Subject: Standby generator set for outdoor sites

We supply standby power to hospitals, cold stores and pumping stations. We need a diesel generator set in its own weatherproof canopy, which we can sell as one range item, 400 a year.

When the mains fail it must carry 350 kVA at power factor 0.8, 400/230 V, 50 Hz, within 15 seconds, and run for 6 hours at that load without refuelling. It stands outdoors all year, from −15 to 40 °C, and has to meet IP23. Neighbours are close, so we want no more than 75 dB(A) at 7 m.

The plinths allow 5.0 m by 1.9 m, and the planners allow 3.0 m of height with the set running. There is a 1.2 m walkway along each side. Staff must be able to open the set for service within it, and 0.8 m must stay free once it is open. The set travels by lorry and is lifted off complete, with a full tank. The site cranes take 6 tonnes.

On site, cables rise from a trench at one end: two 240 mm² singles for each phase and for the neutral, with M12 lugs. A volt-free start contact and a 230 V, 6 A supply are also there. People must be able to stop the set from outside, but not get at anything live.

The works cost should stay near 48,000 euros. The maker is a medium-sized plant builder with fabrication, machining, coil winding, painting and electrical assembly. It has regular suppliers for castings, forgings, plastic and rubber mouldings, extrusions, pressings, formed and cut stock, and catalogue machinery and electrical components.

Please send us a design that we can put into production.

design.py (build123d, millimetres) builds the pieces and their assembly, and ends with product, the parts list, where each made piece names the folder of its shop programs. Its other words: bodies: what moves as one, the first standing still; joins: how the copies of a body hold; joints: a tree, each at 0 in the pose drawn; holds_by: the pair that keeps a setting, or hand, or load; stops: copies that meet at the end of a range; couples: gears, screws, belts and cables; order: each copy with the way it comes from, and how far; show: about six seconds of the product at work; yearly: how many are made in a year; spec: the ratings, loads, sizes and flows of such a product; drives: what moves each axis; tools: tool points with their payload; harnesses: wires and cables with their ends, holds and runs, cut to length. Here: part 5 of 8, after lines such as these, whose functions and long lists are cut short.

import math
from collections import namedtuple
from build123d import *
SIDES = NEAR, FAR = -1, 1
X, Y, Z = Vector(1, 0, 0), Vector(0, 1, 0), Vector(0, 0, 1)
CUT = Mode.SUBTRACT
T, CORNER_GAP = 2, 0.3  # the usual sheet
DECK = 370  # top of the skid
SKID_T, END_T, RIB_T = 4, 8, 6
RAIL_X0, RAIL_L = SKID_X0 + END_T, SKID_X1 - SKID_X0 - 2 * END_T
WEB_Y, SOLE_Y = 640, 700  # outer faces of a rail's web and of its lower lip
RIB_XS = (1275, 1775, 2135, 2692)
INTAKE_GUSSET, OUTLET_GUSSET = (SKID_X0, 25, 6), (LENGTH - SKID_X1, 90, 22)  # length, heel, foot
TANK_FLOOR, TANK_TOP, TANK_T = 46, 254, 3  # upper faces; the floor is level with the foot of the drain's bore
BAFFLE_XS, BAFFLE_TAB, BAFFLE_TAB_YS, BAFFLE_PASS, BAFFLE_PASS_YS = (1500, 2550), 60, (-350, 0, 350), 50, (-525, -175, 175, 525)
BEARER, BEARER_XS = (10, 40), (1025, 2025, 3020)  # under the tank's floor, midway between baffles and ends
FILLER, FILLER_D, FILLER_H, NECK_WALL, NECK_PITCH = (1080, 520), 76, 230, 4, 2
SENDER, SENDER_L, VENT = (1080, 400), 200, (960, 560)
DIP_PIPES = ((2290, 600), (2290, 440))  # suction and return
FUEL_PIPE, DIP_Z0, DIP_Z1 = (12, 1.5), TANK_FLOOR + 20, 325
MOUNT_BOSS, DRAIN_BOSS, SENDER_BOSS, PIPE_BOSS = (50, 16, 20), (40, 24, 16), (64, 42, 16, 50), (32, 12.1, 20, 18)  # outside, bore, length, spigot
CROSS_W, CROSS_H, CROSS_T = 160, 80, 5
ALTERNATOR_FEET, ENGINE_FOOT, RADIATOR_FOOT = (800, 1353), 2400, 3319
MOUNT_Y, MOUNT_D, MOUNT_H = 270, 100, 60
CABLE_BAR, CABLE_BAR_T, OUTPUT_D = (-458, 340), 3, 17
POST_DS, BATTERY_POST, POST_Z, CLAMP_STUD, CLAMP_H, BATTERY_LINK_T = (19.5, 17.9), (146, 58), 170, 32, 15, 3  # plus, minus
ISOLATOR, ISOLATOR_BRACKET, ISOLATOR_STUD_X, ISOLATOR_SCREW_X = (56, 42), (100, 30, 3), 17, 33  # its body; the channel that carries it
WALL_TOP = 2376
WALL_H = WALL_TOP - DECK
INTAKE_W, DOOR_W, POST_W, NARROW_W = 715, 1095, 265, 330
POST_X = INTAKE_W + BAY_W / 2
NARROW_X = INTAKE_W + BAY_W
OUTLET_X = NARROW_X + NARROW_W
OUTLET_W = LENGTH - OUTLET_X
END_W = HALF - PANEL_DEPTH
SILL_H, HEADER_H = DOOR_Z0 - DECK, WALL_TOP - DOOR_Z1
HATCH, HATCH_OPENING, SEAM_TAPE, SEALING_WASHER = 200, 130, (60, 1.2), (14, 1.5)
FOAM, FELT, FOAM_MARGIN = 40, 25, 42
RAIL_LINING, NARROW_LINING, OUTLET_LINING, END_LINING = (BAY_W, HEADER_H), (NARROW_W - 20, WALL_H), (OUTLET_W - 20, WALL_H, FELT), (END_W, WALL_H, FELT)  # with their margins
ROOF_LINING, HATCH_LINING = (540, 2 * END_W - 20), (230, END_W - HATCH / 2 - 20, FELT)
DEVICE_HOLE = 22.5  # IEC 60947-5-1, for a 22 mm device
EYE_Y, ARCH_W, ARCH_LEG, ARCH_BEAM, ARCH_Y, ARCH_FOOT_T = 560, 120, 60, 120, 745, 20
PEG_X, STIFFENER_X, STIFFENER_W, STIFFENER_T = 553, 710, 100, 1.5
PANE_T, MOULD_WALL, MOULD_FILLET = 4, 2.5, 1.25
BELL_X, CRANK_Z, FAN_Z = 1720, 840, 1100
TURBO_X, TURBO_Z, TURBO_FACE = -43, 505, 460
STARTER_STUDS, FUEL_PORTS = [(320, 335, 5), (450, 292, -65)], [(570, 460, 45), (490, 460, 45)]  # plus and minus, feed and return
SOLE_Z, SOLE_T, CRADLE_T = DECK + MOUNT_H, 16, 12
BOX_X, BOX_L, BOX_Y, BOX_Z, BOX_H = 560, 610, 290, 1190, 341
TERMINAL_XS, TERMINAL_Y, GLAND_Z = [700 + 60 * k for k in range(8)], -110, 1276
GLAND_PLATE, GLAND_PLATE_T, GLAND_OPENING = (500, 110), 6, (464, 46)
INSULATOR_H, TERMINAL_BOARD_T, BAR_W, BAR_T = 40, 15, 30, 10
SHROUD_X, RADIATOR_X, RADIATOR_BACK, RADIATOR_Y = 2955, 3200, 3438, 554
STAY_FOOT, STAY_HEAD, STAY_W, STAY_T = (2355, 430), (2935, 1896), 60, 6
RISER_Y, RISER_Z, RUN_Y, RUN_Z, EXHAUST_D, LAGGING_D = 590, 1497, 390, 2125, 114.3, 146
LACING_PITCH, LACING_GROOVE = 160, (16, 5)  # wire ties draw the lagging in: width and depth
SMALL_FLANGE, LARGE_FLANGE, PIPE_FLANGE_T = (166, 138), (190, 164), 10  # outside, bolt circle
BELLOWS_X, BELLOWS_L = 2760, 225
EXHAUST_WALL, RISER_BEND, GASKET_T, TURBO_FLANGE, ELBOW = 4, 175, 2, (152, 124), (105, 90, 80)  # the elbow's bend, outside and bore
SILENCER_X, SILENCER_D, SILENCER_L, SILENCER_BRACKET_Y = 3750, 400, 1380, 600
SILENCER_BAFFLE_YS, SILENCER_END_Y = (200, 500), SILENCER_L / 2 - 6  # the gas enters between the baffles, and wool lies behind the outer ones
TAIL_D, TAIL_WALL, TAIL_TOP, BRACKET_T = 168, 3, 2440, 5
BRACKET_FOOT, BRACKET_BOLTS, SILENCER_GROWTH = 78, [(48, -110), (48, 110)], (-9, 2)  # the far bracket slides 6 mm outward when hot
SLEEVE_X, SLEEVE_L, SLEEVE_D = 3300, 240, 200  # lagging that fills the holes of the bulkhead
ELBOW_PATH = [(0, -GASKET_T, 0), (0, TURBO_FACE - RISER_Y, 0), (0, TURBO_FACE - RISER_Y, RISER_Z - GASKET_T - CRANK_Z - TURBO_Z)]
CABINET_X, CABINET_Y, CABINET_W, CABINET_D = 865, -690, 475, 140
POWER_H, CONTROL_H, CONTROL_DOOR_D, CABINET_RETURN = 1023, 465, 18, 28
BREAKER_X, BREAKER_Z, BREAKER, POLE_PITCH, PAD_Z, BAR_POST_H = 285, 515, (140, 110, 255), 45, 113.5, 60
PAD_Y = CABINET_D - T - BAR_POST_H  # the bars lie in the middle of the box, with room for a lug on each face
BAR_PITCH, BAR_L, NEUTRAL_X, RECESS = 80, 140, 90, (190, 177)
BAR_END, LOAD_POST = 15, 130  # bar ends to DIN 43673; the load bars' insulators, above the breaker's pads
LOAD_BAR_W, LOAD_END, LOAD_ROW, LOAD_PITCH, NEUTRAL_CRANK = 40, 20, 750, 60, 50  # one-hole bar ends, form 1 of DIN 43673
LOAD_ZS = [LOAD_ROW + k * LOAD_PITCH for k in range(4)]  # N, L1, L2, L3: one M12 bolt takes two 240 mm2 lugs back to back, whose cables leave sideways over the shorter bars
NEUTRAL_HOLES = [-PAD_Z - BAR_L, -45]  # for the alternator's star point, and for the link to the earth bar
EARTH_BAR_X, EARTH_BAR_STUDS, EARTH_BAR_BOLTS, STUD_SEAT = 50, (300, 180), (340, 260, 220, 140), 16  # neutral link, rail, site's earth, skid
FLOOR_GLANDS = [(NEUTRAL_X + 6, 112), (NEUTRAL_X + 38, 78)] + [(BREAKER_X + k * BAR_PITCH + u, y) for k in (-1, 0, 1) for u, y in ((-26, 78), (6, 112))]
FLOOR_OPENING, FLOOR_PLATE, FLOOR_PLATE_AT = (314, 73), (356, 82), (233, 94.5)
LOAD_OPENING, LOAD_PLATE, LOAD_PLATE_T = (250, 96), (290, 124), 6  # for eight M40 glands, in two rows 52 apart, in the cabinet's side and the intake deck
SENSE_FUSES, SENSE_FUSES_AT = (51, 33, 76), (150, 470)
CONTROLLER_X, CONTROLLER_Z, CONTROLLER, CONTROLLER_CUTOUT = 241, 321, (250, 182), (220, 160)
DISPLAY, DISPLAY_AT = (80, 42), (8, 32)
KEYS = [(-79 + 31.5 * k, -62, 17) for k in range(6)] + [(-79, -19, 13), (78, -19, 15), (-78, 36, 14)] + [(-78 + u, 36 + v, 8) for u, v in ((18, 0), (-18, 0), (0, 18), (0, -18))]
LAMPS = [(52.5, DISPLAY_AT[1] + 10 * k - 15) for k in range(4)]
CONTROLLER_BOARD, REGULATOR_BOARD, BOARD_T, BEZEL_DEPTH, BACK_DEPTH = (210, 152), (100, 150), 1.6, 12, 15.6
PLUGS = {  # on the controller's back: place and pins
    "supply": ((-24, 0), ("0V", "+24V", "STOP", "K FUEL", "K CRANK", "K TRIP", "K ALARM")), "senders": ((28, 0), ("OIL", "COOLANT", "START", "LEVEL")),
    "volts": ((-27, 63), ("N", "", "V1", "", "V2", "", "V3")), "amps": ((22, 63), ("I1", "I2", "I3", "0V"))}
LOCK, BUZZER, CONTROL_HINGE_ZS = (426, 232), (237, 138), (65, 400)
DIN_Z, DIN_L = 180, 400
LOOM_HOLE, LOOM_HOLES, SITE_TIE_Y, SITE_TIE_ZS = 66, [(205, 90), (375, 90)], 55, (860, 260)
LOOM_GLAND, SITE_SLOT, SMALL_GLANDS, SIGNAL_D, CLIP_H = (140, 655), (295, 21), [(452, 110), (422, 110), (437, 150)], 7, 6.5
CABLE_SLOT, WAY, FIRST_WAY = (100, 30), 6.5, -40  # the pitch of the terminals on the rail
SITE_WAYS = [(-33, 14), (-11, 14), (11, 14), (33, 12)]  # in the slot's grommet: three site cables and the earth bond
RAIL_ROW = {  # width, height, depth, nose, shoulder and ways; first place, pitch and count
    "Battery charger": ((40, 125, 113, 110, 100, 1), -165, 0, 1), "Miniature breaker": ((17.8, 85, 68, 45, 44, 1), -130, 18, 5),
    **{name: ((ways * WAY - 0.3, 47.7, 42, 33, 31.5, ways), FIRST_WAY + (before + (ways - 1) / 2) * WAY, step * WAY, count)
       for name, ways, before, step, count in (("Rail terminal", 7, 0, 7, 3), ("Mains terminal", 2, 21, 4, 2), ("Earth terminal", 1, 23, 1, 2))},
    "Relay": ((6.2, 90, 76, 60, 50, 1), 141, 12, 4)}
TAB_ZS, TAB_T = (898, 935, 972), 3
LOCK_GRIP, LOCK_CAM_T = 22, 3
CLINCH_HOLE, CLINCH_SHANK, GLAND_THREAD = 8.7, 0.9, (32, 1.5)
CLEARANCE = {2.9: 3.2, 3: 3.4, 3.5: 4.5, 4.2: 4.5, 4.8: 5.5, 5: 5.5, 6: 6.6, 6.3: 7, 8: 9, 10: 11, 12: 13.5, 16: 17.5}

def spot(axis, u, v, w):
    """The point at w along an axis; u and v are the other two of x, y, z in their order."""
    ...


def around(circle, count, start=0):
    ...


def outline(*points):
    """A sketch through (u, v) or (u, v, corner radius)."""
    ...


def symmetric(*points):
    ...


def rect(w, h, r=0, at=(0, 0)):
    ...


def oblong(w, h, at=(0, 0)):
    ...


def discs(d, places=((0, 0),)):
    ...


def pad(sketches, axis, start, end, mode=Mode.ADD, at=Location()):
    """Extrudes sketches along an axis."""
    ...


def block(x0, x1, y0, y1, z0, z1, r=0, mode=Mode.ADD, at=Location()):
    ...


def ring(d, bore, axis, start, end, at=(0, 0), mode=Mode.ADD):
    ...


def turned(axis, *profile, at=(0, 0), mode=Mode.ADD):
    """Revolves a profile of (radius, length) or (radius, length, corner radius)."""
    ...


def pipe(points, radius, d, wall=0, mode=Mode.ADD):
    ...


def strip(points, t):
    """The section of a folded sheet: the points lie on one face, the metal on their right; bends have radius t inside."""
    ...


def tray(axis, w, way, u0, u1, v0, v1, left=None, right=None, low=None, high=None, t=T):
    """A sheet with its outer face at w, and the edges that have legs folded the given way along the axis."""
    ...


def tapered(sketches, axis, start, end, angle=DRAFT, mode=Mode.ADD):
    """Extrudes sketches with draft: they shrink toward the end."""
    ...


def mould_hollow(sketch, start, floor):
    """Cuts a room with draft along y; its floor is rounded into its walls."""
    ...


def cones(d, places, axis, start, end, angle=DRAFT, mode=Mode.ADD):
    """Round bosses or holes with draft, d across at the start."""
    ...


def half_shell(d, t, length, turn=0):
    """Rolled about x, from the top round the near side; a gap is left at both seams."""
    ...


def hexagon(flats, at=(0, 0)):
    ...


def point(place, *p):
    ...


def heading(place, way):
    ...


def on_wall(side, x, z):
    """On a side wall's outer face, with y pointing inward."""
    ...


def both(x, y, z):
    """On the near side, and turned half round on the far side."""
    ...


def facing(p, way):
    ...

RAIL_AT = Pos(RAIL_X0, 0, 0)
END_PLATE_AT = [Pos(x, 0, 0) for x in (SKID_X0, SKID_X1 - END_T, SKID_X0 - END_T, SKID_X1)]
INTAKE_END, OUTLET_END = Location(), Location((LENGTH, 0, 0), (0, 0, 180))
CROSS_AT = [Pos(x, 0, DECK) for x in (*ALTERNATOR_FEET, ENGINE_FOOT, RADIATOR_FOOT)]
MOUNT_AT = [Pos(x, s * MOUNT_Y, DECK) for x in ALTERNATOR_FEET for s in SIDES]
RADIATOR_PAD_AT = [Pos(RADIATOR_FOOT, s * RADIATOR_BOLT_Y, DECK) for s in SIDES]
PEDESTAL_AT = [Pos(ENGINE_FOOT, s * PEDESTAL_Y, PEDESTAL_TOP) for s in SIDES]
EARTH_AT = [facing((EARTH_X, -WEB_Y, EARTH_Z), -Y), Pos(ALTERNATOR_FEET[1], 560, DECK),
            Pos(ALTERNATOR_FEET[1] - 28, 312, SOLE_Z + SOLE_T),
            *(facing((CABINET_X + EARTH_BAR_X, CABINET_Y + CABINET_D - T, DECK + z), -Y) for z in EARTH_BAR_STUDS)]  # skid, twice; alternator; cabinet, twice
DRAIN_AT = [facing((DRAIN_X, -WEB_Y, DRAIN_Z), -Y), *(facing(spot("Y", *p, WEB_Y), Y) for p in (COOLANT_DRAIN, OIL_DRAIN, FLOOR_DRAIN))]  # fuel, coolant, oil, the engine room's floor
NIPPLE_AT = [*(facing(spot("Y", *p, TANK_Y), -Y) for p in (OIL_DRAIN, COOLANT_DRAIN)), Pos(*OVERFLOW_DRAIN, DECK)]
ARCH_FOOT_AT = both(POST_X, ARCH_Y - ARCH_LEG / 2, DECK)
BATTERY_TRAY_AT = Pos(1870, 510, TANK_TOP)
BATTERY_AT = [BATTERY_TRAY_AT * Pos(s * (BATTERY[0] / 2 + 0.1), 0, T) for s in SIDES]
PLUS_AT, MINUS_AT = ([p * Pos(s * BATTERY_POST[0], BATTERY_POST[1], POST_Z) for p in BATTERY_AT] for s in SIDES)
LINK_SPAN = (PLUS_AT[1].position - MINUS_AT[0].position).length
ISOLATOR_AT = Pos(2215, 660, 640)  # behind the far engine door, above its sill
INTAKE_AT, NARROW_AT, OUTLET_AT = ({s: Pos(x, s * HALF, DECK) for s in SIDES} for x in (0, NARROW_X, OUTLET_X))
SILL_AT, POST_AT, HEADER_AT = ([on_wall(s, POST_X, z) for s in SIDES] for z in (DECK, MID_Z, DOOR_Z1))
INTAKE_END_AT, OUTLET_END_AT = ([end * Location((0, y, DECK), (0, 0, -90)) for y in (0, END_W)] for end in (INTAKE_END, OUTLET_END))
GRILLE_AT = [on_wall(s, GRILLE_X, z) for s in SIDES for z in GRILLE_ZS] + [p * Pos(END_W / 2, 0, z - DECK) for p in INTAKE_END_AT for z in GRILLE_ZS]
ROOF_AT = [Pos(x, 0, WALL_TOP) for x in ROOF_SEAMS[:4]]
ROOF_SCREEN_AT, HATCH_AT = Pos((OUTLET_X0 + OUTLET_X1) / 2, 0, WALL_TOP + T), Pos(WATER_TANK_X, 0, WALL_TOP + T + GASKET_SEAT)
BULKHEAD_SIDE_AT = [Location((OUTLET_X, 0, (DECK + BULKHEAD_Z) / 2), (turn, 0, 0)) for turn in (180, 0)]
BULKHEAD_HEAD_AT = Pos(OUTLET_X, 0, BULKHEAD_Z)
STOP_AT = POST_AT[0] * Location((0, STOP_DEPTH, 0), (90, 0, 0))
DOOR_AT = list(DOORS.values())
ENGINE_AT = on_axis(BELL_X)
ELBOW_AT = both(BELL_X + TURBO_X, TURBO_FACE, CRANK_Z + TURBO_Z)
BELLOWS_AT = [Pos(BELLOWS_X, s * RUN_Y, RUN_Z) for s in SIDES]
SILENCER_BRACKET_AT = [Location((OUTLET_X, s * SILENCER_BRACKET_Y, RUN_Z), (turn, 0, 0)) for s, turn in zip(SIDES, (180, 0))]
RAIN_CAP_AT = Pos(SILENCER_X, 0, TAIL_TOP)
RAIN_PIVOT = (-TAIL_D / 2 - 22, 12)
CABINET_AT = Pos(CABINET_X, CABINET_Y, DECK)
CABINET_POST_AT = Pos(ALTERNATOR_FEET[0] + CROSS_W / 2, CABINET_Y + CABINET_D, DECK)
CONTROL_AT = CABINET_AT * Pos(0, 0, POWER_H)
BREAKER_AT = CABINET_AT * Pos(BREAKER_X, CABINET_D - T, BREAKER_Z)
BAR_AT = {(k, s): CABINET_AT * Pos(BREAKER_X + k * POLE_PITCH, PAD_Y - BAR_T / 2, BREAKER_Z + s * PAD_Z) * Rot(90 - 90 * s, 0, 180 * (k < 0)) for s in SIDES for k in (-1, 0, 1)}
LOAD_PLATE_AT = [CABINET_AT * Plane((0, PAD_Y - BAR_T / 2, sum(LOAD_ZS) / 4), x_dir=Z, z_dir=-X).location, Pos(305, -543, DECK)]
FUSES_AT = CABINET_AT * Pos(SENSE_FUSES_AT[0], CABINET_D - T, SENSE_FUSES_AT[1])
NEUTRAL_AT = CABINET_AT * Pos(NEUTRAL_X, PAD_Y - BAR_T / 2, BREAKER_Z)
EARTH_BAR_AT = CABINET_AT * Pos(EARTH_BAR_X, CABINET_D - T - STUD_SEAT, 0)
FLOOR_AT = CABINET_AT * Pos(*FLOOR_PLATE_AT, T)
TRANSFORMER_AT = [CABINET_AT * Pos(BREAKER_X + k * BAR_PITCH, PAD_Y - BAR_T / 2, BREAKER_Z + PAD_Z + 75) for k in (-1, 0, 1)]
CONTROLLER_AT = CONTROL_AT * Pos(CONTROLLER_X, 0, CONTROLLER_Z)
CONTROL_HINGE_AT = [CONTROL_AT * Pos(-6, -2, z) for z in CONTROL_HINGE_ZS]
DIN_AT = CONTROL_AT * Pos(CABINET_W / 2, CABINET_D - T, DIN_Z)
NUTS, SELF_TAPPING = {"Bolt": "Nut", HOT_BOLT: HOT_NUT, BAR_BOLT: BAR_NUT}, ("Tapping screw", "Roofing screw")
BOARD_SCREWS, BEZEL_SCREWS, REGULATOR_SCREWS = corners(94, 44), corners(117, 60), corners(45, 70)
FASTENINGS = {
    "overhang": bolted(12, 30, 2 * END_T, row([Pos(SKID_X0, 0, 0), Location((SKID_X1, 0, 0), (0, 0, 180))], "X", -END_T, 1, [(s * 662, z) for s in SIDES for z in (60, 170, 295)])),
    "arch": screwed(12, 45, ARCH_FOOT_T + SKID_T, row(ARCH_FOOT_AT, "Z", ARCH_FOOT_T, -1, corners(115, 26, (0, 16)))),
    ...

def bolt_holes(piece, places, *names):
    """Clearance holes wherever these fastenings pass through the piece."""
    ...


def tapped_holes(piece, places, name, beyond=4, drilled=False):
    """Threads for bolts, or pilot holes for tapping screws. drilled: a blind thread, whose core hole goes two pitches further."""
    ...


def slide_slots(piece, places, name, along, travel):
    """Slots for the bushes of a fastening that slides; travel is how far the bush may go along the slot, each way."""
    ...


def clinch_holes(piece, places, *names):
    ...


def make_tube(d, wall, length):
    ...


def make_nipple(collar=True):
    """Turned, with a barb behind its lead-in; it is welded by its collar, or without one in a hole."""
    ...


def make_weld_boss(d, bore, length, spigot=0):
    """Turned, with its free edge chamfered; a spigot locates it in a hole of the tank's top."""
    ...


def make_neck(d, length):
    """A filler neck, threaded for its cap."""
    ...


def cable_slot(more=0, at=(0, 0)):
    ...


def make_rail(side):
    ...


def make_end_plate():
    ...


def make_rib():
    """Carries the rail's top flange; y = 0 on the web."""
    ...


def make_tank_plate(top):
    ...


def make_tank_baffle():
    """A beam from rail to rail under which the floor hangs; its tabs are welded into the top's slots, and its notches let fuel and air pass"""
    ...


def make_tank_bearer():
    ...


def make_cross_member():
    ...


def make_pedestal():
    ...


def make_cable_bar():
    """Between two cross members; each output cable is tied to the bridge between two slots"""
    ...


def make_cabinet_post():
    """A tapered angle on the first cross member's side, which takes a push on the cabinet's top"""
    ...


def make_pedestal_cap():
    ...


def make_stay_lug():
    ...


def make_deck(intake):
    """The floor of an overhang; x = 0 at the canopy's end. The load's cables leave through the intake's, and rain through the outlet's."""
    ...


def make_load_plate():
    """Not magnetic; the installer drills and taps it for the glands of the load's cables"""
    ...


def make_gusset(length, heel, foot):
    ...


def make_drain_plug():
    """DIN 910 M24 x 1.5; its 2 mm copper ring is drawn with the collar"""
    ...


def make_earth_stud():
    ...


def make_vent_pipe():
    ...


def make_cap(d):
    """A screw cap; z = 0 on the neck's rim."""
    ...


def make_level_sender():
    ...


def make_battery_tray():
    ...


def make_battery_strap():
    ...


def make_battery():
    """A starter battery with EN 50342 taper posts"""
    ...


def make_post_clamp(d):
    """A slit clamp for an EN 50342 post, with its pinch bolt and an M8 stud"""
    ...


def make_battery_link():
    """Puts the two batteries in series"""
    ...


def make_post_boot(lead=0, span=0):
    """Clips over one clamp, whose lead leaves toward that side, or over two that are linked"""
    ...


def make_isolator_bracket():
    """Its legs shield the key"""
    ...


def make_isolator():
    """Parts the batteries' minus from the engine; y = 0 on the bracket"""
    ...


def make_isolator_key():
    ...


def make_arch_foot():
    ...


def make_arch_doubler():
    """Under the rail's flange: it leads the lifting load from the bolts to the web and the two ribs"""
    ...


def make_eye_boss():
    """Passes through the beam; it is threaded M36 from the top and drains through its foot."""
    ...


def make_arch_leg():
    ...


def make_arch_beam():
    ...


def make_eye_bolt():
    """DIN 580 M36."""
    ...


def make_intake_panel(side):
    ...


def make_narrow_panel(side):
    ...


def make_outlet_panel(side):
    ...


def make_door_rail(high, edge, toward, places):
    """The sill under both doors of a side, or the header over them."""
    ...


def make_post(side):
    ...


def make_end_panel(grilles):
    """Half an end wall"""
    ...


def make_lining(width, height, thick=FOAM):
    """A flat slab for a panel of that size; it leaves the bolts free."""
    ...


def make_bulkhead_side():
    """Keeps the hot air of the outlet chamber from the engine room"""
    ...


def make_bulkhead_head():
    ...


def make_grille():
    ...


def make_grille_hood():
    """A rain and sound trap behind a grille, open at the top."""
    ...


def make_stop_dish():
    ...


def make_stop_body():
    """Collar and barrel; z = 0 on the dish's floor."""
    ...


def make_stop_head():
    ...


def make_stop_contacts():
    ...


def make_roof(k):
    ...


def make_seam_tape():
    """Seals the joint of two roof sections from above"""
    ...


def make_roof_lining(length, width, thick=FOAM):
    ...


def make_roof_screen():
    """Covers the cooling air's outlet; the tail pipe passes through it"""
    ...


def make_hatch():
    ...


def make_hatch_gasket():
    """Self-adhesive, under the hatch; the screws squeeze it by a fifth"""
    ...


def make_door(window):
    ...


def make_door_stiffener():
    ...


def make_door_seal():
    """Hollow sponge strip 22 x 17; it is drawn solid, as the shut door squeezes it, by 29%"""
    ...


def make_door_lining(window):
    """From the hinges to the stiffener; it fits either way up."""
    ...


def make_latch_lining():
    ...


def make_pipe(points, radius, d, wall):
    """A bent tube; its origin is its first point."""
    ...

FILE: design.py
# ---------------------------------------------------------------- exhaust

TURBINE_GASKET = (TURBO_FLANGE[0], ELBOW[2], CLEARANCE[8], around(TURBO_FLANGE[1], 6))
RISER_GASKET = (SMALL_FLANGE[0], EXHAUST_D, CLEARANCE[8], around(SMALL_FLANGE[1], 4, 45))
BELLOWS_GASKET = (LARGE_FLANGE[0], EXHAUST_D, CLEARANCE[10], around(LARGE_FLANGE[1], 4, 45))
ELBOW_ENDS = [(Plane(p, x_dir=X, z_dir=way).location, size[0]) for p, way, size in zip(ELBOW_PATH[::2], (Y, Z), (TURBO_FLANGE, SMALL_FLANGE))]


def make_exhaust_elbow():
    with BuildPart() as elbow:
        elbow_body()
        for place, d in ELBOW_ENDS:
            pad(discs(d), "Z", -PIPE_FLANGE_T, 0, at=place)
        pipe(ELBOW_PATH, ELBOW[0], ELBOW[2], mode=CUT)
        bolt_holes(elbow, ELBOW_AT[0], "turbo", "riser")
    return elbow.part


def elbow_body():
    """The bend, with a fillet behind each flange."""
    r, back = ELBOW[1] / 2, -PIPE_FLANGE_T
    collar = Solid.revolve(Plane.XZ * outline((r - 2, back - 8), (r + 1, back - 3), (r + 8, back + 1), (r - 2, back + 1)), 360, Axis.Z)
    pipe(ELBOW_PATH, *ELBOW[:2])
    add([place * collar for place, _ in ELBOW_ENDS])


def riser_path(side, short):
    x = BELL_X + TURBO_X
    return [(x, side * RISER_Y, RISER_Z + short), (x, side * RISER_Y, 2030), (2600, side * RUN_Y, RUN_Z), (BELLOWS_X - short, side * RUN_Y, RUN_Z)]


def make_lagging(side):
    """Its origin is the foot of its riser."""
    path, (wide, deep) = [Vector(p) for p in riser_path(FAR, 24)], LACING_GROOVE
    run, r = (path[2] - path[1]).normalized(), LAGGING_D / 2
    groove = Solid.revolve(Plane.XZ * outline((r + deep, -wide), (r + deep, wide), (r - deep, 0)), 360, Axis.Z)
    with BuildPart() as lagging:
        add(make_pipe(path, RISER_BEND, LAGGING_D, (LAGGING_D - EXHAUST_D) / 2))
        add([Plane(path[1] - path[0] + run * k * LACING_PITCH, z_dir=run) * groove for k in range(2, 6)], mode=CUT)
        if side == NEAR:
            mirror(about=Plane.XZ, mode=Mode.REPLACE)
    return lagging.part


def make_pipe_flange(size, hole):
    with BuildPart() as plate:
        pad(discs(size[0])[0] - discs(EXHAUST_D + 0.1) - discs(hole, around(size[1], 4, 45)), "Z", 0, PIPE_FLANGE_T)
    return plate.part


def make_pipe_gasket(d, bore, hole, bolts):
    with BuildPart() as gasket:
        pad(discs(d)[0] - discs(bore) - discs(hole, bolts), "Z", 0, GASKET_T)
    return gasket.part


def make_bellows():
    """The crests of its folds are drawn bevelled"""
    r, f, a, b = EXHAUST_D / 2, LARGE_FLANGE[0] / 2, GASKET_T, BELLOWS_L - GASKET_T
    folds = [p for z in range(41, 185, 13) for p in ((r, z - 3.5), (r + 9, z - 3.5), (r + 11, z - 1.5), (r + 11, z + 1.5), (r + 9, z + 3.5), (r, z + 3.5))]
    with BuildPart() as bellows:
        turned("X", (r - 2, a), (f, a), (f, a + PIPE_FLANGE_T), (r, a + PIPE_FLANGE_T), *folds, (r, b - PIPE_FLANGE_T), (f, b - PIPE_FLANGE_T), (f, b), (r - 2, b))
        bolt_holes(bellows, BELLOWS_AT[0], "bellows in", "bellows out")
    return bellows.part


def pipe_opening(d):
    """For a pipe along z; its edge lies radially, as cut before rolling."""
    inner = SILENCER_D / 2 - T
    edge = lambda z: Wire([Edge.make_spline([Vector(x * z / math.sqrt(inner ** 2 - x ** 2), y, z) for x, y in around(d, 24)], periodic=True, parameters=list(range(25)))])
    return Solid.make_loft([edge(0.8 * inner), edge(1.1 * inner)], ruled=True)


def make_silencer_shell():
    with BuildPart() as shell:
        ring(SILENCER_D, SILENCER_D - 2 * T, "Y", -SILENCER_L / 2, SILENCER_L / 2)
        add([pipe_opening(TAIL_D + 0.2)] + [Location((0, s * RUN_Y, 0), (0, -90, 0)) * pipe_opening(EXHAUST_D + 0.2) for s in SIDES], mode=CUT)
    return shell.part


def make_silencer_wall(perforated):
    """The shell is drawn tight round its ends and baffles before its seam is welded."""
    with BuildPart() as wall:
        ring(SILENCER_D - 2 * T - 0.4, 0, "Y", -T / 2, T / 2)
        if perforated:
            pad(discs(25, around(300, 20) + around(220, 14)), "Y", -T, T, CUT)
    return wall.part


def make_silencer_packing():
    """Fills the drum between an outer baffle and the end"""
    with BuildPart() as packing:
        ring(SILENCER_D - 2 * T, 0, "Y", SILENCER_BAFFLE_YS[1] + T / 2, SILENCER_END_Y - T / 2)
    return packing.part


def make_inlet_lagging():
    """Half a pipe section"""
    with BuildPart() as lagging:
        half_shell(SLEEVE_D, (SLEEVE_D - EXHAUST_D) / 2, SLEEVE_L)
    return lagging.part


def make_silencer_bracket(sliding):
    reach = SILENCER_X - OUTLET_X
    with BuildPart() as bracket:
        pad(strip([(0, BRACKET_FOOT), (0, 0), (reach - 90, 0)][::-1], BRACKET_T), "Z", -150, 150)
        pad(discs(SILENCER_D, [(reach, 0)]), "Y", -10, 10, CUT)
        if sliding:
            slide_slots(bracket, SILENCER_BRACKET_AT[1], "silencer slide", Y, SILENCER_GROWTH)
        else:
            bolt_holes(bracket, SILENCER_BRACKET_AT[0], "silencer")
    return bracket.part


def make_rain_cap_collar():
    with BuildPart() as collar:
        ring(TAIL_D + 6, TAIL_D, "Z", -35, -5)
        for s in SIDES:
            pad(outline((-TAIL_D / 2 - 1, -30), (-TAIL_D / 2 - 1, -8), (RAIN_PIVOT[0] + 8, 22, 6), (RAIN_PIVOT[0] - 10, 22, 6), (RAIN_PIVOT[0] - 10, -5)), "Y", s * 2, s * 5)
        pad(discs(6, [RAIN_PIVOT]), "Y", -5, 5)
        block(TAIL_D / 2, TAIL_D / 2 + 28, -5, 5, -35, -5)
        block(0, TAIL_D, -2, 2, -35, -5, mode=CUT)
        bolt_holes(collar, RAIN_CAP_AT, "rain cap")
    return collar.part


def make_rain_cap_flap():
    with BuildPart() as flap:
        ring(TAIL_D + 6, 0, "Z", 0, 2)
        pad(outline((20, 1), (20, 8), (RAIN_PIVOT[0], 22), (RAIN_PIVOT[0] - 50, 30, 5), (RAIN_PIVOT[0] - 50, 4, 5), (-80, 4), (-80, 1)) - discs(6.2, [RAIN_PIVOT]), "Y", -1.5, 1.5)
    return flap.part


# ---------------------------------------------------------------- cabinet

def make_power_box():
    deep = CABINET_D - T
    wall, hooked = [(0, deep)], [(0, deep), (CABINET_RETURN, deep)]
    with BuildPart() as box:
        tray("Y", CABINET_D, -1, 0, CABINET_W, 0, POWER_H, hooked, hooked, wall, wall)
        pad([rect(*FLOOR_OPENING, 12, FLOOR_PLATE_AT), cable_slot(at=SITE_SLOT)], "Z", 0, T, CUT)  # cables enter from below
        tapped_holes(box, CABINET_AT, "floor plate")
        pad(rect(*LOAD_OPENING, 10), "Z", -T, 0, CUT, CABINET_AT.inverse() * LOAD_PLATE_AT[0])
        tapped_holes(box, CABINET_AT, "load plate")
        pad(discs(50, [(63, 714)]), "X", CABINET_W - T, CABINET_W, CUT)
        pad(discs(LOOM_HOLE, LOOM_HOLES), "Z", POWER_H - T, POWER_H, CUT)
        pad(discs(32.3, [LOOM_GLAND]) + discs(16.3, SMALL_GLANDS), "Y", deep, CABINET_D, CUT)  # gland holes M32 and M16
        clinch_holes(box, CABINET_AT, "cover")
        bolt_holes(box, CABINET_AT, "cabinet foot", "cabinet heel", "cabinet post", "control box", "breaker", "neutral post", "load post", "sense fuses", "earth tab")
    return box.part


def floor_gland_places():
    return [(x - FLOOR_PLATE_AT[0], y - FLOOR_PLATE_AT[1]) for x, y in FLOOR_GLANDS]


def make_floor_gland_plate():
    """Shuts the power box's floor; aluminium, tapped M32 x 1.5 for the glands of the alternator's cables"""
    with BuildPart() as plate:
        pad(rect(*FLOOR_PLATE, 6) - discs(GLAND_THREAD[0], floor_gland_places()), "Z", 0, GLAND_PLATE_T)
        bolt_holes(plate, FLOOR_AT, "floor plate")
    return plate.part


def make_power_cover():
    with BuildPart() as cover:
        pad(rect(CABINET_W, POWER_H - 4, 2, (CABINET_W / 2, POWER_H / 2)) - rect(RECESS[0] - 4, RECESS[1] - 4, 2, (BREAKER_X, BREAKER_Z)), "Y", 0, T)
        bolt_holes(cover, CABINET_AT, "cover")
    return cover.part


def make_breaker_recess():
    wall, w, h = [(0, 22)], RECESS[0] / 2, RECESS[1] / 2
    with BuildPart() as recess:
        tray("Y", T + 22, -1, -w, w, -h, h, wall, wall, wall, wall)
        pad(rect(120, 130, 2), "Y", 0, 30, CUT)
    return recess.part


def make_blind_grommet():
    with BuildPart() as grommet:
        turned("Z", (0, -4), (26, -4), (26, -T), (25, -T), (25, 0), (30, 0), (29, 3), (0, 3))
    return grommet.part


def make_slot_grommet():
    """Shuts the slot in the cabinet's floor, and closes round each cable"""
    with BuildPart() as grommet:
        for more, low, high in ((0.8, -2 * T, -T), (0, -T, 0), (3, 0, 2)):
            pad(cable_slot(more), "Z", low, high)
        for x, d in SITE_WAYS:
            pad(discs(d + 0.2, [(x, 0)]), "Z", -2 * T, 2, CUT)
    return grommet.part


def make_loom_grommet():
    """Lines a hole through the control box's floor and the power box's top"""
    r = LOOM_HOLE / 2
    with BuildPart() as grommet:
        turned("Z", (r - 3, -2 * T), (r + 0.8, -2 * T), (r + 0.8, -T), (r, -T), (r, T), (r + 3, T), (r + 3, 2 * T), (r - 3, 2 * T))
    return grommet.part


def make_sense_fuses():
    """Three fuses 10 x 38 beside the breaker's live side, which guard the thin sensing wires; y = 0 on its back"""
    w, deep, h = SENSE_FUSES
    with BuildPart() as holder:
        pad(rect(w, h), "Y", -20, 0)
        pad([rect(w / 3 - 2, 46, 2, (k * w / 3, 0)) for k in (-1, 0, 1)], "Y", -deep, -20)
        tapped_holes(holder, FUSES_AT, "sense fuses")
    return holder.part


def make_breaker():
    """Moulded-case breaker; y = 0 on its back."""
    w, d, h = BREAKER
    with BuildPart() as breaker:
        pad(rect(w, h), "Y", -d, 0)
        pad(rect(116, 126, 4), "Y", -d - 9, -d)
        pad([rect(31.5, 56, at=(k * POLE_PITCH, s * h / 2)) for k, s in BAR_AT], "Y", -d, PAD_Y + T - CABINET_D, CUT)
        pad(rect(24.2, 46), "Y", -d - 9, 6 - d, CUT)
        tapped_holes(breaker, BREAKER_AT, "bar")
        tapped_holes(breaker, BREAKER_AT, "breaker")
    return breaker.part


def make_breaker_toggle():
    with BuildPart() as toggle:
        pad(rect(24, 22, 3, (0, -12)), "Y", -BREAKER[1] - 26, 6 - BREAKER[1])
    return toggle.part


def make_bar(offset):
    """Copper 30 x 10 from a breaker pad to a bar end"""
    w, end = BAR_W / 2, BAR_L + BAR_END
    crank = [(w, 20, 5), (w + offset, 50, 5)] if offset else []
    with BuildPart() as bar:
        pad(outline((-w, -13), (w, -13), *crank, (w + offset, end), (offset - w, end), *[(u - BAR_W, v + 14, r) for u, v, r in crank[::-1]]), "Y", -BAR_T / 2, BAR_T / 2)
        pad(discs(CLEARANCE[10], [(0, 0), (offset, BAR_L)]), "Y", -BAR_T, BAR_T, CUT)
    return bar.part

def make_load_bar(phase):
    """Widens from the breaker's pad to 40 x 10; an insulator above its current transformer takes the pull of the load's cables."""
    offset, hole = (BAR_PITCH - POLE_PITCH) * (phase != 2), LOAD_ZS[phase] - BREAKER_Z - PAD_Z
    foot, w, end = BAR_W / 2, LOAD_BAR_W / 2, hole + LOAD_END
    outer, inner = ((foot, 20, 5), (offset + w, 55, 5)), ((offset - w, 64, 5), (-foot, 34, 5))
    with BuildPart() as bar:
        if offset:
            pad(outline((-foot, -13), (foot, -13), *outer, (offset + w, end), (offset - w, end), *inner), "Y", -BAR_T / 2, BAR_T / 2)
        else:
            pad(symmetric((foot, -13), (foot, 55), (w, 70), (w, end)), "Y", -BAR_T / 2, BAR_T / 2)
        for d, place in ((10, (0, 0)), (8, (offset, LOAD_POST)), (12, (offset, hole))):
            pad(discs(CLEARANCE[d], [place]), "Y", -BAR_T, BAR_T, CUT)
    return bar.part


def make_neutral_bar():
    """Its load end is cranked away from the gland plate, to leave room for the lugs."""
    w, low, hole = BAR_W / 2, NEUTRAL_HOLES[0] - BAR_END, LOAD_ZS[0] - BREAKER_Z
    left, right, end = NEUTRAL_CRANK - LOAD_BAR_W / 2, NEUTRAL_CRANK + LOAD_BAR_W / 2, hole + LOAD_END
    with BuildPart() as bar:
        pad(outline((-w, low), (w, low), (w, hole - 75, 5), (right, hole - 20, 5), (right, end), (left, end), (left, hole - 18, 5), (-w, hole - 63, 5)), "Y", -BAR_T / 2, BAR_T / 2)
        pad(discs(CLEARANCE[10], [(0, NEUTRAL_HOLES[0])]) + discs(CLEARANCE[12], [(NEUTRAL_CRANK, hole)]), "Y", -BAR_T, BAR_T, CUT)
        bolt_holes(bar, NEUTRAL_AT, "neutral bar")
        tapped_holes(bar, NEUTRAL_AT, "neutral link")
    return bar.part


def make_earth_bar():
    """On two bare studs of the power box, with a bolt of its own for each conductor"""
    with BuildPart() as bar:
        block(-BAR_W / 2, BAR_W / 2, -BAR_T, 0, EARTH_BAR_BOLTS[-1] - BAR_END, EARTH_BAR_BOLTS[0] + BAR_END)
        pad(discs(CLEARANCE[10], [(0, z) for z in EARTH_BAR_STUDS]), "Y", -BAR_T, 0, CUT)
        tapped_holes(bar, EARTH_BAR_AT, "earth lug")
    return bar.part


def make_current_transformer():
    with BuildPart() as transformer:
        pad(rect(70, 89, 4, (0, -8)) - rect(40.5, 10.5, at=(0, -0.25)), "Z", 0, 30)
        block(-16, 16, -14, -8, 30, 44)  # its screws bear on the bar
        tapped_holes(transformer, TRANSFORMER_AT[1], "transformer")
    return transformer.part


def make_earth_tab():
    with BuildPart() as tab:
        pad(outline((-12, -9), (48, -9), (62, -5, 3), (62, 5, 3), (48, 9), (-12, 9)) - discs(CLEARANCE[5]) - discs(5, [(52, 0)]), "Y", 0, TAB_T)
    return tab.part


def make_control_box():
    deep = CABINET_D - CONTROL_DOOR_D - 2
    wall = [(0, deep)]
    with BuildPart() as box:
        tray("Y", CABINET_D, -1, 0, CABINET_W, 0, CONTROL_H, wall, wall + [(CABINET_RETURN, deep)], wall, wall)
        pad(discs(LOOM_HOLE, LOOM_HOLES), "Z", 0, T, CUT)
        bolt_holes(box, CONTROL_AT, "control box")
        tapped_holes(box, CONTROL_AT, "din rail")
        clinch_holes(box, CONTROL_AT, "hinge to box")
    return box.part


def make_control_door():
    edge = [(0, CONTROL_DOOR_D)]
    with BuildPart() as door:
        tray("Y", 0, 1, 0, CABINET_W, 2, CONTROL_H, edge, edge, edge, edge)
        pad([rect(*CONTROLLER_CUTOUT, 3, (CONTROLLER_X, CONTROLLER_Z)), *discs(DEVICE_HOLE, [LOCK, BUZZER])], "Y", 0, T, CUT)
        bolt_holes(door, CONTROL_AT, "bezel", "hinge to lid")
    return door.part


def make_cabinet_seal():
    """On the control door's rim; the box's edge presses 0.3 into it"""
    frame = lambda outer, inner: rect(CABINET_W - 2 * outer, CONTROL_H - 2 - 2 * outer, 4 - outer) - rect(CABINET_W - 2 * inner, CONTROL_H - 2 - 2 * inner)
    with BuildPart() as seal:
        pad(frame(0, 5), "Y", CONTROL_DOOR_D, CONTROL_DOOR_D + 2.3, at=Pos(CABINET_W / 2, 0, CONTROL_H / 2 + 1))
        pad(frame(T, 5), "Y", CONTROL_DOOR_D - 6, CONTROL_DOOR_D, at=Pos(CABINET_W / 2, 0, CONTROL_H / 2 + 1))
    return seal.part


def make_corner_hinge(fixed):
    with BuildPart() as leaf:
        if fixed:
            block(-3, 6, 8, 50, -15, 15, 1.5)
            for s in SIDES:
                pad(discs(10) + [rect(6, 10, at=(0, 5))], "Z", s * 8, s * 15)
            pad(discs(4), "Z", -15, 15)
            bolt_holes(leaf, CONTROL_HINGE_AT[0], "hinge to box")
        else:
            block(7, 23, -7, 2, -15, 15, 1.5)
            pad(discs(10) + [rect(10, 6, at=(5, -1))], "Z", -7.9, 7.9)
            pad(discs(4.1), "Z", -15, 15, CUT)
            tapped_holes(leaf, CONTROL_HINGE_AT[0], "hinge to lid", 0.5)
    return leaf.part


def make_lock_body():
    with BuildPart() as body:
        with BuildSketch(Plane.XZ):
            Ellipse(17, 23)
        extrude(amount=7)
        chamfer(body.edges().group_by(Axis.Y)[0], 2.5)
        ring(22, 0, "Y", 0, LOCK_GRIP - 0.2)
        turned("Y", (0, -7), (9, -7), (9, -2), (5.55, -2), (5.55, LOCK_GRIP), (0, LOCK_GRIP), mode=CUT)
    return body.part


def make_lock_spindle():
    with BuildPart() as spindle:
        turned("Y", (0, -6), (8.8, -6), (8.8, -2.1), (5.5, -2.1), (5.5, LOCK_GRIP), (0, LOCK_GRIP))
        pad(rect(3, 12), "Y", -9, -6)
        pad(rect(7, 7), "Y", LOCK_GRIP, LOCK_GRIP + LOCK_CAM_T - 0.2)
        pad(discs(5), "Y", LOCK_GRIP - 10, LOCK_GRIP + LOCK_CAM_T, CUT)
    return spindle.part


def make_lock_cam():
    with BuildPart() as cam:
        pad(oblong(44, 16, (14, 0)) - rect(7.2, 7.2), "Y", LOCK_GRIP, LOCK_GRIP + LOCK_CAM_T)
    return cam.part


def make_panel_nut():
    with BuildPart() as nut:
        pad(hexagon(27) - discs(22)[0], "Y", T, T + 5)
    return nut.part


def make_buzzer():
    with BuildPart() as buzzer:
        turned("Y", (0, -9), (13, -9, 4), (13, 0), (11, 0), (11, 40), (0, 40))
    return buzzer.part


def make_controller_bezel():
    (w, h), front, under = CONTROLLER, -BEZEL_DEPTH, MOULD_WALL - BEZEL_DEPTH
    with BuildPart() as bezel:
        tapered(rect(w, h, 14), "Y", 0, front)
        fillet(bezel.edges().group_by(Axis.Y)[0], 4)
        mould_hollow(rect(w - 2 * MOULD_WALL, h - 2 * MOULD_WALL, 11.5), 0, under)
        cones(6.5, BOARD_SCREWS + BEZEL_SCREWS, "Y", under, 0)
        for u, v, d in KEYS:  # collars that guide the keys and hold their mat down
            cones(d + 4.4, [(u, v)], "Y", under, -2)
        for u, v, d in KEYS:
            cones(d + 1.2, [(u, v)], "Y", -2, front, mode=CUT)
        tapered([rect(*DISPLAY, 2, DISPLAY_AT), *discs(3, LAMPS)], "Y", under, front, mode=CUT)
        pad([rect(w - 16, 1.5, at=(0, -2)), rect(38, 40, 2, (76, DISPLAY_AT[1]))], "Y", front, front + 0.6, CUT)
        for name in ("bezel", "controller"):
            tapped_holes(bezel, CONTROLLER_AT, name, 0.6)
    return bezel.part


def make_keypad():
    """A mat with a carbon pill under each key; the pill stands 0.8 off the board's lands."""
    with BuildPart() as keypad:
        pad(outline((-100, -74), (100, -74), (100, -50), (88, -50), (88, -6), (-50, -6), (-50, 64), (-88, 64), (-88, 40.2), (-102, 40.2), (-102, -30), (-88, -30), (-88, -50), (-100, -50)), "Y", -2, 0)
        for u, v, d in KEYS:
            turned("Y", (0, -2), (d / 2 + 0.3, -2), (d / 2, -BEZEL_DEPTH - 2, 1), (0, -BEZEL_DEPTH - 2), at=(u, v))
            turned("Y", (0, 0), (d / 2 + 1, 0), (d / 2 + 0.2, -1.4), (d / 2 - 0.8, -1.4), (d / 2 - 1, -0.8), (0, -0.8), at=(u, v), mode=CUT)
    return keypad.part


def make_display():
    with BuildPart() as display:
        pad(rect(DISPLAY[0] + 4, DISPLAY[1] + 10, 1, DISPLAY_AT), "Y", -9.4, 0)
    return display.part


def make_controller_back():
    w, h, rim = CONTROLLER_CUTOUT[0] - 4, CONTROLLER_CUTOUT[1] - 4, BOARD_T + MOULD_WALL
    with BuildPart() as back:
        tapered(rect(w, h, 4), "Y", BOARD_T, rim)
        tapered(rect(176, h - 2, 6), "Y", rim, BACK_DEPTH)
        fillet(back.faces().filter_by(Plane.XZ).sort_by(Axis.Y)[1].inner_wires()[0].edges(), 0.8)
        fillet(back.edges().group_by(Axis.Y)[-1], MOULD_FILLET + MOULD_WALL)
        mould_hollow(rect(171, h - 7, 3.5), BOARD_T, BACK_DEPTH - MOULD_WALL)
        tapered([rect(5.08 * len(pins) + 5, 18, 2, at) for at, pins in PLUGS.values()], "Y", BACK_DEPTH - MOULD_WALL, BACK_DEPTH, mode=CUT)
        bolt_holes(back, CONTROLLER_AT, "controller")
    return back.part


def make_din_rail():
    """EN 60715 hat rail 35 x 7.5; y = 0 on its back."""
    with BuildPart() as rail:
        half = [(0, 13.5), (-6.5, 13.5), (-6.5, 17.5), (-7.5, 17.5), (-7.5, 12.5), (-1, 12.5)]
        pad(outline(*half, *[(y, -z) for y, z in half[::-1]]), "X", -DIN_L / 2, DIN_L / 2)
        pad([oblong(15, 5.3, (25 * k + 12.5 - DIN_L / 2, 0)) for k in range(DIN_L // 25)], "Y", -1, 0, CUT)
    return rail.part


def make_rail_device(name):
    """A device that clips on the hat rail, in the rail's frame."""
    w, h, deep, nose, shoulder, ways = RAIL_ROW[name][0]
    with BuildPart() as device:
        pad(rect(w, h), "Y", -7.5 - shoulder, -2)
        pad(rect(w, nose), "Y", -7.5 - deep, -2)
        pad(rect(w, 32), "Y", -7.5, -2, CUT)
        pad(rect(w, 35.2), "Y", -7.5, -6.3, CUT)
        pad([rect(min(w / ways, 18) / 2, 16, at=(WAY * (k - (ways - 1) / 2), s * h / 2)) for k in range(ways) for s in SIDES], "Y", -11.5 - 0.55 * shoulder, -3.5 - 0.55 * shoulder, CUT)
    return device.part


# ---------------------------------------------------------------- assembly

def screw_name(f):
    return f"{f.kind} {'' if f.kind in SELF_TAPPING else 'M'}{f.d}x{f.length}"


# For each size of screw and nut: its fastening, its seat, and the way it comes from
HARDWARE = {}
for name, f in FASTENINGS.items():
    for p, way in f.spots:
        HARDWARE.setdefault(screw_name(f), []).append((name, p, -way))
        if f.nut == "loose":
            HARDWARE.setdefault(f"{NUTS[f.kind]} M{f.d}", []).append((name, p + way * f.grip, way))
        if f.nut == "weld":
            HARDWARE.setdefault("Weld nut", []).append((name + " nut", p + way * f.grip, way))
        if f.nut == "clinch":
            HARDWARE.setdefault("Clinch nut", []).append((name + " nut", p + way * (f.grip + CLINCH_SHANK), way))
HARDWARE["Nut M10"] += [(name, point(p, 0, 0, STUD_SEAT + t), heading(p, Z)) for name, t, studs in (("earth stud", 0, EARTH_AT[:3]), ("earth bar", BAR_T, EARTH_AT[3:])) for p in studs]
HARDWARE["Nut M10"] += [("starter", point(ENGINE_AT, *p), X) for p in STARTER_STUDS] + [("isolator stud", point(ISOLATOR_AT, s * ISOLATOR_STUD_X, -ISOLATOR[1], 0), -Y) for s in SIDES]
HARDWARE["Nut M8"] += [("battery post", point(p, 0, CLAMP_STUD, CLAMP_H + t), Z) for p, t in zip(PLUS_AT + MINUS_AT, (0, BATTERY_LINK_T, BATTERY_LINK_T, 0))]
HARDWARE["Nut M16"] = [("alternator foot", point(p, 0, 0, MOUNT_H + SOLE_T), Z) for p in MOUNT_AT]

POLES = range(0, 360, 90)
BAR_TURNS = range(0, 360, 60)
GLAND_AT = [facing((x, -BOX_Y - GLAND_PLATE_T, GLAND_Z), -Y) for x in TERMINAL_XS] + [CABINET_AT * facing(spot("Y", *LOOM_GLAND, CABINET_D), Y)]
SMALL_GLAND_AT = [CABINET_AT * facing(spot("Y", *p, CABINET_D), Y) for p in SMALL_GLANDS]
FLOOR_GLAND_AT = [CABINET_AT * Pos(*p, T + GLAND_PLATE_T) for p in FLOOR_GLANDS]
CLIP_AT = [Pos(x, -WEB_Y - 20, DECK) for x in (1480, 1700)] + [Location((ALTERNATOR_FEET[1] - 60, y, DECK), (0, 0, 90)) for y in (-250, 130)]
STAY_ANGLE = math.degrees(math.atan2(STAY_HEAD[1] - STAY_FOOT[1], STAY_HEAD[0] - STAY_FOOT[0]))


def copies(piece, places):
    return [Part(piece.wrapped.Moved(place.wrapped)) for place in places]


def fitted(piece, name):
    return copies(piece, [facing(p, way) for _, p, way in HARDWARE[name]])


def on_rail(name):
    _, first, pitch, count = RAIL_ROW[name]
    return [DIN_AT * Pos(first + k * pitch, 0, 0) for k in range(count)]


if __name__ == "__main__":
    assembly = Compound(children=[
        RAIL_AT * make_rail(NEAR),  # Near rail-1
        RAIL_AT * make_rail(FAR),  # Far rail-1
        *copies(make_end_plate(), END_PLATE_AT),  # End plate
        *copies(make_rib(), [p for x in RIB_XS for p in both(x, WEB_Y, 0)]),  # Rib
        Pos(RAIL_X0, 0, TANK_FLOOR) * make_tank_plate(False),  # Tank floor-1
        Pos(RAIL_X0, 0, TANK_TOP) * make_tank_plate(True),  # Tank top-1
        *copies(make_tank_baffle(), [Pos(x, 0, TANK_FLOOR) for x in BAFFLE_XS]),  # Tank baffle
        *copies(make_tank_bearer(), [Pos(x, 0, TANK_FLOOR - TANK_T) for x in BEARER_XS]),  # Tank bearer
        *copies(make_cross_member(), CROSS_AT),  # Cross member
        *copies(make_weld_boss(*MOUNT_BOSS), [p * facing((0, 0, -CROSS_T), -Z) for p in MOUNT_AT + RADIATOR_PAD_AT]),  # Mount boss
        *copies(make_pedestal(), PEDESTAL_AT),  # Pedestal
        *copies(make_pedestal_cap(), PEDESTAL_AT),  # Pedestal cap
        *copies(make_stay_lug(), [Pos(STAY_FOOT[0], s * (RADIATOR_Y + 1.5 * STAY_T), STAY_FOOT[1]) for s in SIDES]),  # Stay lug
        *copies(make_weld_boss(*DRAIN_BOSS), DRAIN_AT),  # Drain boss
        *copies(make_drain_plug(), [p * Pos(0, 0, DRAIN_BOSS[2]) for p in DRAIN_AT]),  # Drain plug
        *copies(make_nipple(), NIPPLE_AT),  # Hose nipple
        *copies(make_earth_stud(), EARTH_AT),  # Earth stud
        Pos(*FILLER, TANK_TOP) * make_neck(FILLER_D, FILLER_H),  # Filler neck-1
        Pos(*FILLER, TANK_TOP + FILLER_H) * make_cap(FILLER_D),  # Fuel cap-1
        Pos(*SENDER, TANK_TOP) * make_weld_boss(*SENDER_BOSS),  # Sender boss-1
        Pos(*SENDER, TANK_TOP + SENDER_BOSS[2]) * make_level_sender(),  # Level sender-1
        *copies(make_tube(*FUEL_PIPE, DIP_Z1 - DIP_Z0), [Pos(*p, DIP_Z0) for p in DIP_PIPES]),  # Dip pipe
        Pos(*VENT, TANK_TOP - TANK_T) * make_vent_pipe(),  # Vent pipe-1
        *copies(make_weld_boss(*PIPE_BOSS), [Pos(*p, TANK_TOP) for p in (*DIP_PIPES, VENT)]),  # Pipe boss
        Pos(CABINET_X, *CABLE_BAR) * make_cable_bar(),  # Cable bar-1
        CABINET_POST_AT * make_cabinet_post(),  # Cabinet post-1
        INTAKE_END * make_deck(True),  # Intake deck-1
        OUTLET_END * make_deck(False),  # Outlet deck-1
        *copies(make_load_plate(), LOAD_PLATE_AT),  # Load plate
        *copies(make_gusset(*INTAKE_GUSSET), [INTAKE_END * Pos(0, s * (WEB_Y - RIB_T / 2), 0) for s in SIDES]),  # Intake gusset
        *copies(make_gusset(*OUTLET_GUSSET), [OUTLET_END * Pos(0, s * (WEB_Y - RIB_T / 2), 0) for s in SIDES]),  # Outlet gusset
        BATTERY_TRAY_AT * make_battery_tray(),  # Battery tray-1
        *copies(make_battery(), BATTERY_AT),  # Battery
        *copies(make_post_clamp(POST_DS[0]), PLUS_AT),  # Plus clamp
        *copies(make_post_clamp(POST_DS[1]), MINUS_AT),  # Minus clamp
        MINUS_AT[0] * Pos(0, CLAMP_STUD, CLAMP_H) * make_battery_link(),  # Battery link-1
        BATTERY_TRAY_AT * make_battery_strap(),  # Battery strap-1
        PLUS_AT[0] * make_post_boot(-1),  # Plus boot-1
        MINUS_AT[1] * make_post_boot(1),  # Minus boot-1
        MINUS_AT[0] * make_post_boot(span=LINK_SPAN),  # Link boot-1
        ISOLATOR_AT * make_isolator_bracket(),  # Isolator bracket-1
        ISOLATOR_AT * make_isolator(),  # Battery isolator-1
        ISOLATOR_AT * make_isolator_key(),  # Isolator key-1

        *copies(make_arch_foot(), ARCH_FOOT_AT),  # Arch foot
        *copies(make_arch_doubler(), [ARCH_FOOT_AT[0], ARCH_FOOT_AT[1] * Location((0, 0, -2 * SKID_T - ARCH_FOOT_T), (0, 180, 0))]),  # Arch doubler
        *copies(make_arch_leg(), ARCH_FOOT_AT),  # Arch leg
        Pos(POST_X, 0, WALL_TOP - ARCH_BEAM / 2) * make_arch_beam(),  # Arch beam-1
        *copies(make_eye_boss(), both(POST_X, EYE_Y, WALL_TOP - ARCH_BEAM)),  # Eye boss
        *copies(make_eye_bolt(), [p * Rot(0, 0, 10) for p in both(POST_X, EYE_Y, WALL_TOP + T)]),  # Eye bolt

        INTAKE_AT[NEAR] * make_intake_panel(NEAR),  # Near intake panel-1
        INTAKE_AT[FAR] * make_intake_panel(FAR),  # Far intake panel-1
        NARROW_AT[NEAR] * make_narrow_panel(NEAR),  # Near narrow panel-1
        NARROW_AT[FAR] * make_narrow_panel(FAR),  # Far narrow panel-1
        OUTLET_AT[NEAR] * make_outlet_panel(NEAR),  # Near outlet panel-1
        OUTLET_AT[FAR] * make_outlet_panel(FAR),  # Far outlet panel-1
        *copies(make_door_rail(SILL_H, SILL_H, Z, SILL_AT), SILL_AT),  # Sill
        *copies(make_door_rail(HEADER_H, 0, -Z, HEADER_AT), HEADER_AT),  # Header
        POST_AT[0] * make_post(NEAR),  # Near post-1
        POST_AT[1] * make_post(FAR),  # Far post-1
        *copies(make_end_panel(True), INTAKE_END_AT),  # Intake end panel
        *copies(make_end_panel(False), OUTLET_END_AT),  # Outlet end panel
        *copies(make_bulkhead_side(), BULKHEAD_SIDE_AT),  # Bulkhead side
        BULKHEAD_HEAD_AT * make_bulkhead_head(),  # Bulkhead head-1
        *copies(make_lining(*RAIL_LINING), [p * Pos(0, 0, HEADER_H / 2) for p in SILL_AT + HEADER_AT]),  # Rail lining
        *copies(make_lining(*NARROW_LINING), [on_wall(s, NARROW_X + NARROW_W / 2, DECK + WALL_H / 2) for s in SIDES]),  # Narrow lining
        *copies(make_lining(*OUTLET_LINING), [on_wall(s, OUTLET_X + OUTLET_W / 2, DECK + WALL_H / 2) for s in SIDES]),  # Outlet lining
        *copies(make_lining(*END_LINING), [p * Pos(END_W / 2, 0, WALL_H / 2) for p in OUTLET_END_AT]),  # End lining
        *copies(make_grille(), GRILLE_AT),  # Grille
        *copies(make_grille_hood(), GRILLE_AT),  # Grille hood
        POST_AT[0] * make_stop_dish(),  # Stop dish-1
        STOP_AT * make_stop_body(),  # Emergency stop body-1
        STOP_AT * make_stop_head(),  # Emergency stop head-1
        STOP_AT * make_stop_contacts(),  # Emergency stop contacts-1
        ROOF_AT[0] * make_roof(0),  # Intake roof-1
        ROOF_AT[1] * make_roof(1),  # Middle roof-1
        ROOF_AT[2] * make_roof(2),  # Radiator roof-1
        ROOF_AT[3] * make_roof(3),  # Outlet roof-1
        *copies(make_roof_lining(*ROOF_LINING), [Pos(x, 0, WALL_TOP) for x in (100, 680, POST_X - 604, POST_X + 64)]),  # Roof lining
        ROOF_AT[2] * Pos(FOAM_MARGIN, 0, 0) * make_roof_lining(*ROOF_LINING, FELT),  # Exhaust lining-1
        *copies(make_roof_lining(*HATCH_LINING), [ROOF_AT[2] * Pos(FOAM_MARGIN + ROOF_LINING[0] + 2, s * (END_W + HATCH / 2) / 2, 0) for s in SIDES]),  # Hatch lining
        ROOF_SCREEN_AT * make_roof_screen(),  # Roof screen-1
        HATCH_AT * make_hatch(),  # Roof hatch-1
        HATCH_AT * make_hatch_gasket(),  # Hatch gasket-1

        *copies(make_seam_tape(), ROOF_AT[1:]),  # Seam tape

        DOOR_AT[0] * make_door(True),  # Window door-1
        *copies(make_door(False), DOOR_AT[1:]),  # Door
        *copies(make_door_stiffener(), [d * Pos(STIFFENER_X, 0, 0) for d in DOOR_AT]),  # Door stiffener
        *copies(make_door_seal(), DOOR_AT),  # Door seal
        DOOR_AT[0] * make_door_lining(True),  # Window lining-1
        *copies(make_door_lining(False), DOOR_AT[1:]),  # Door lining
        *copies(make_latch_lining(), DOOR_AT),  # Latch lining
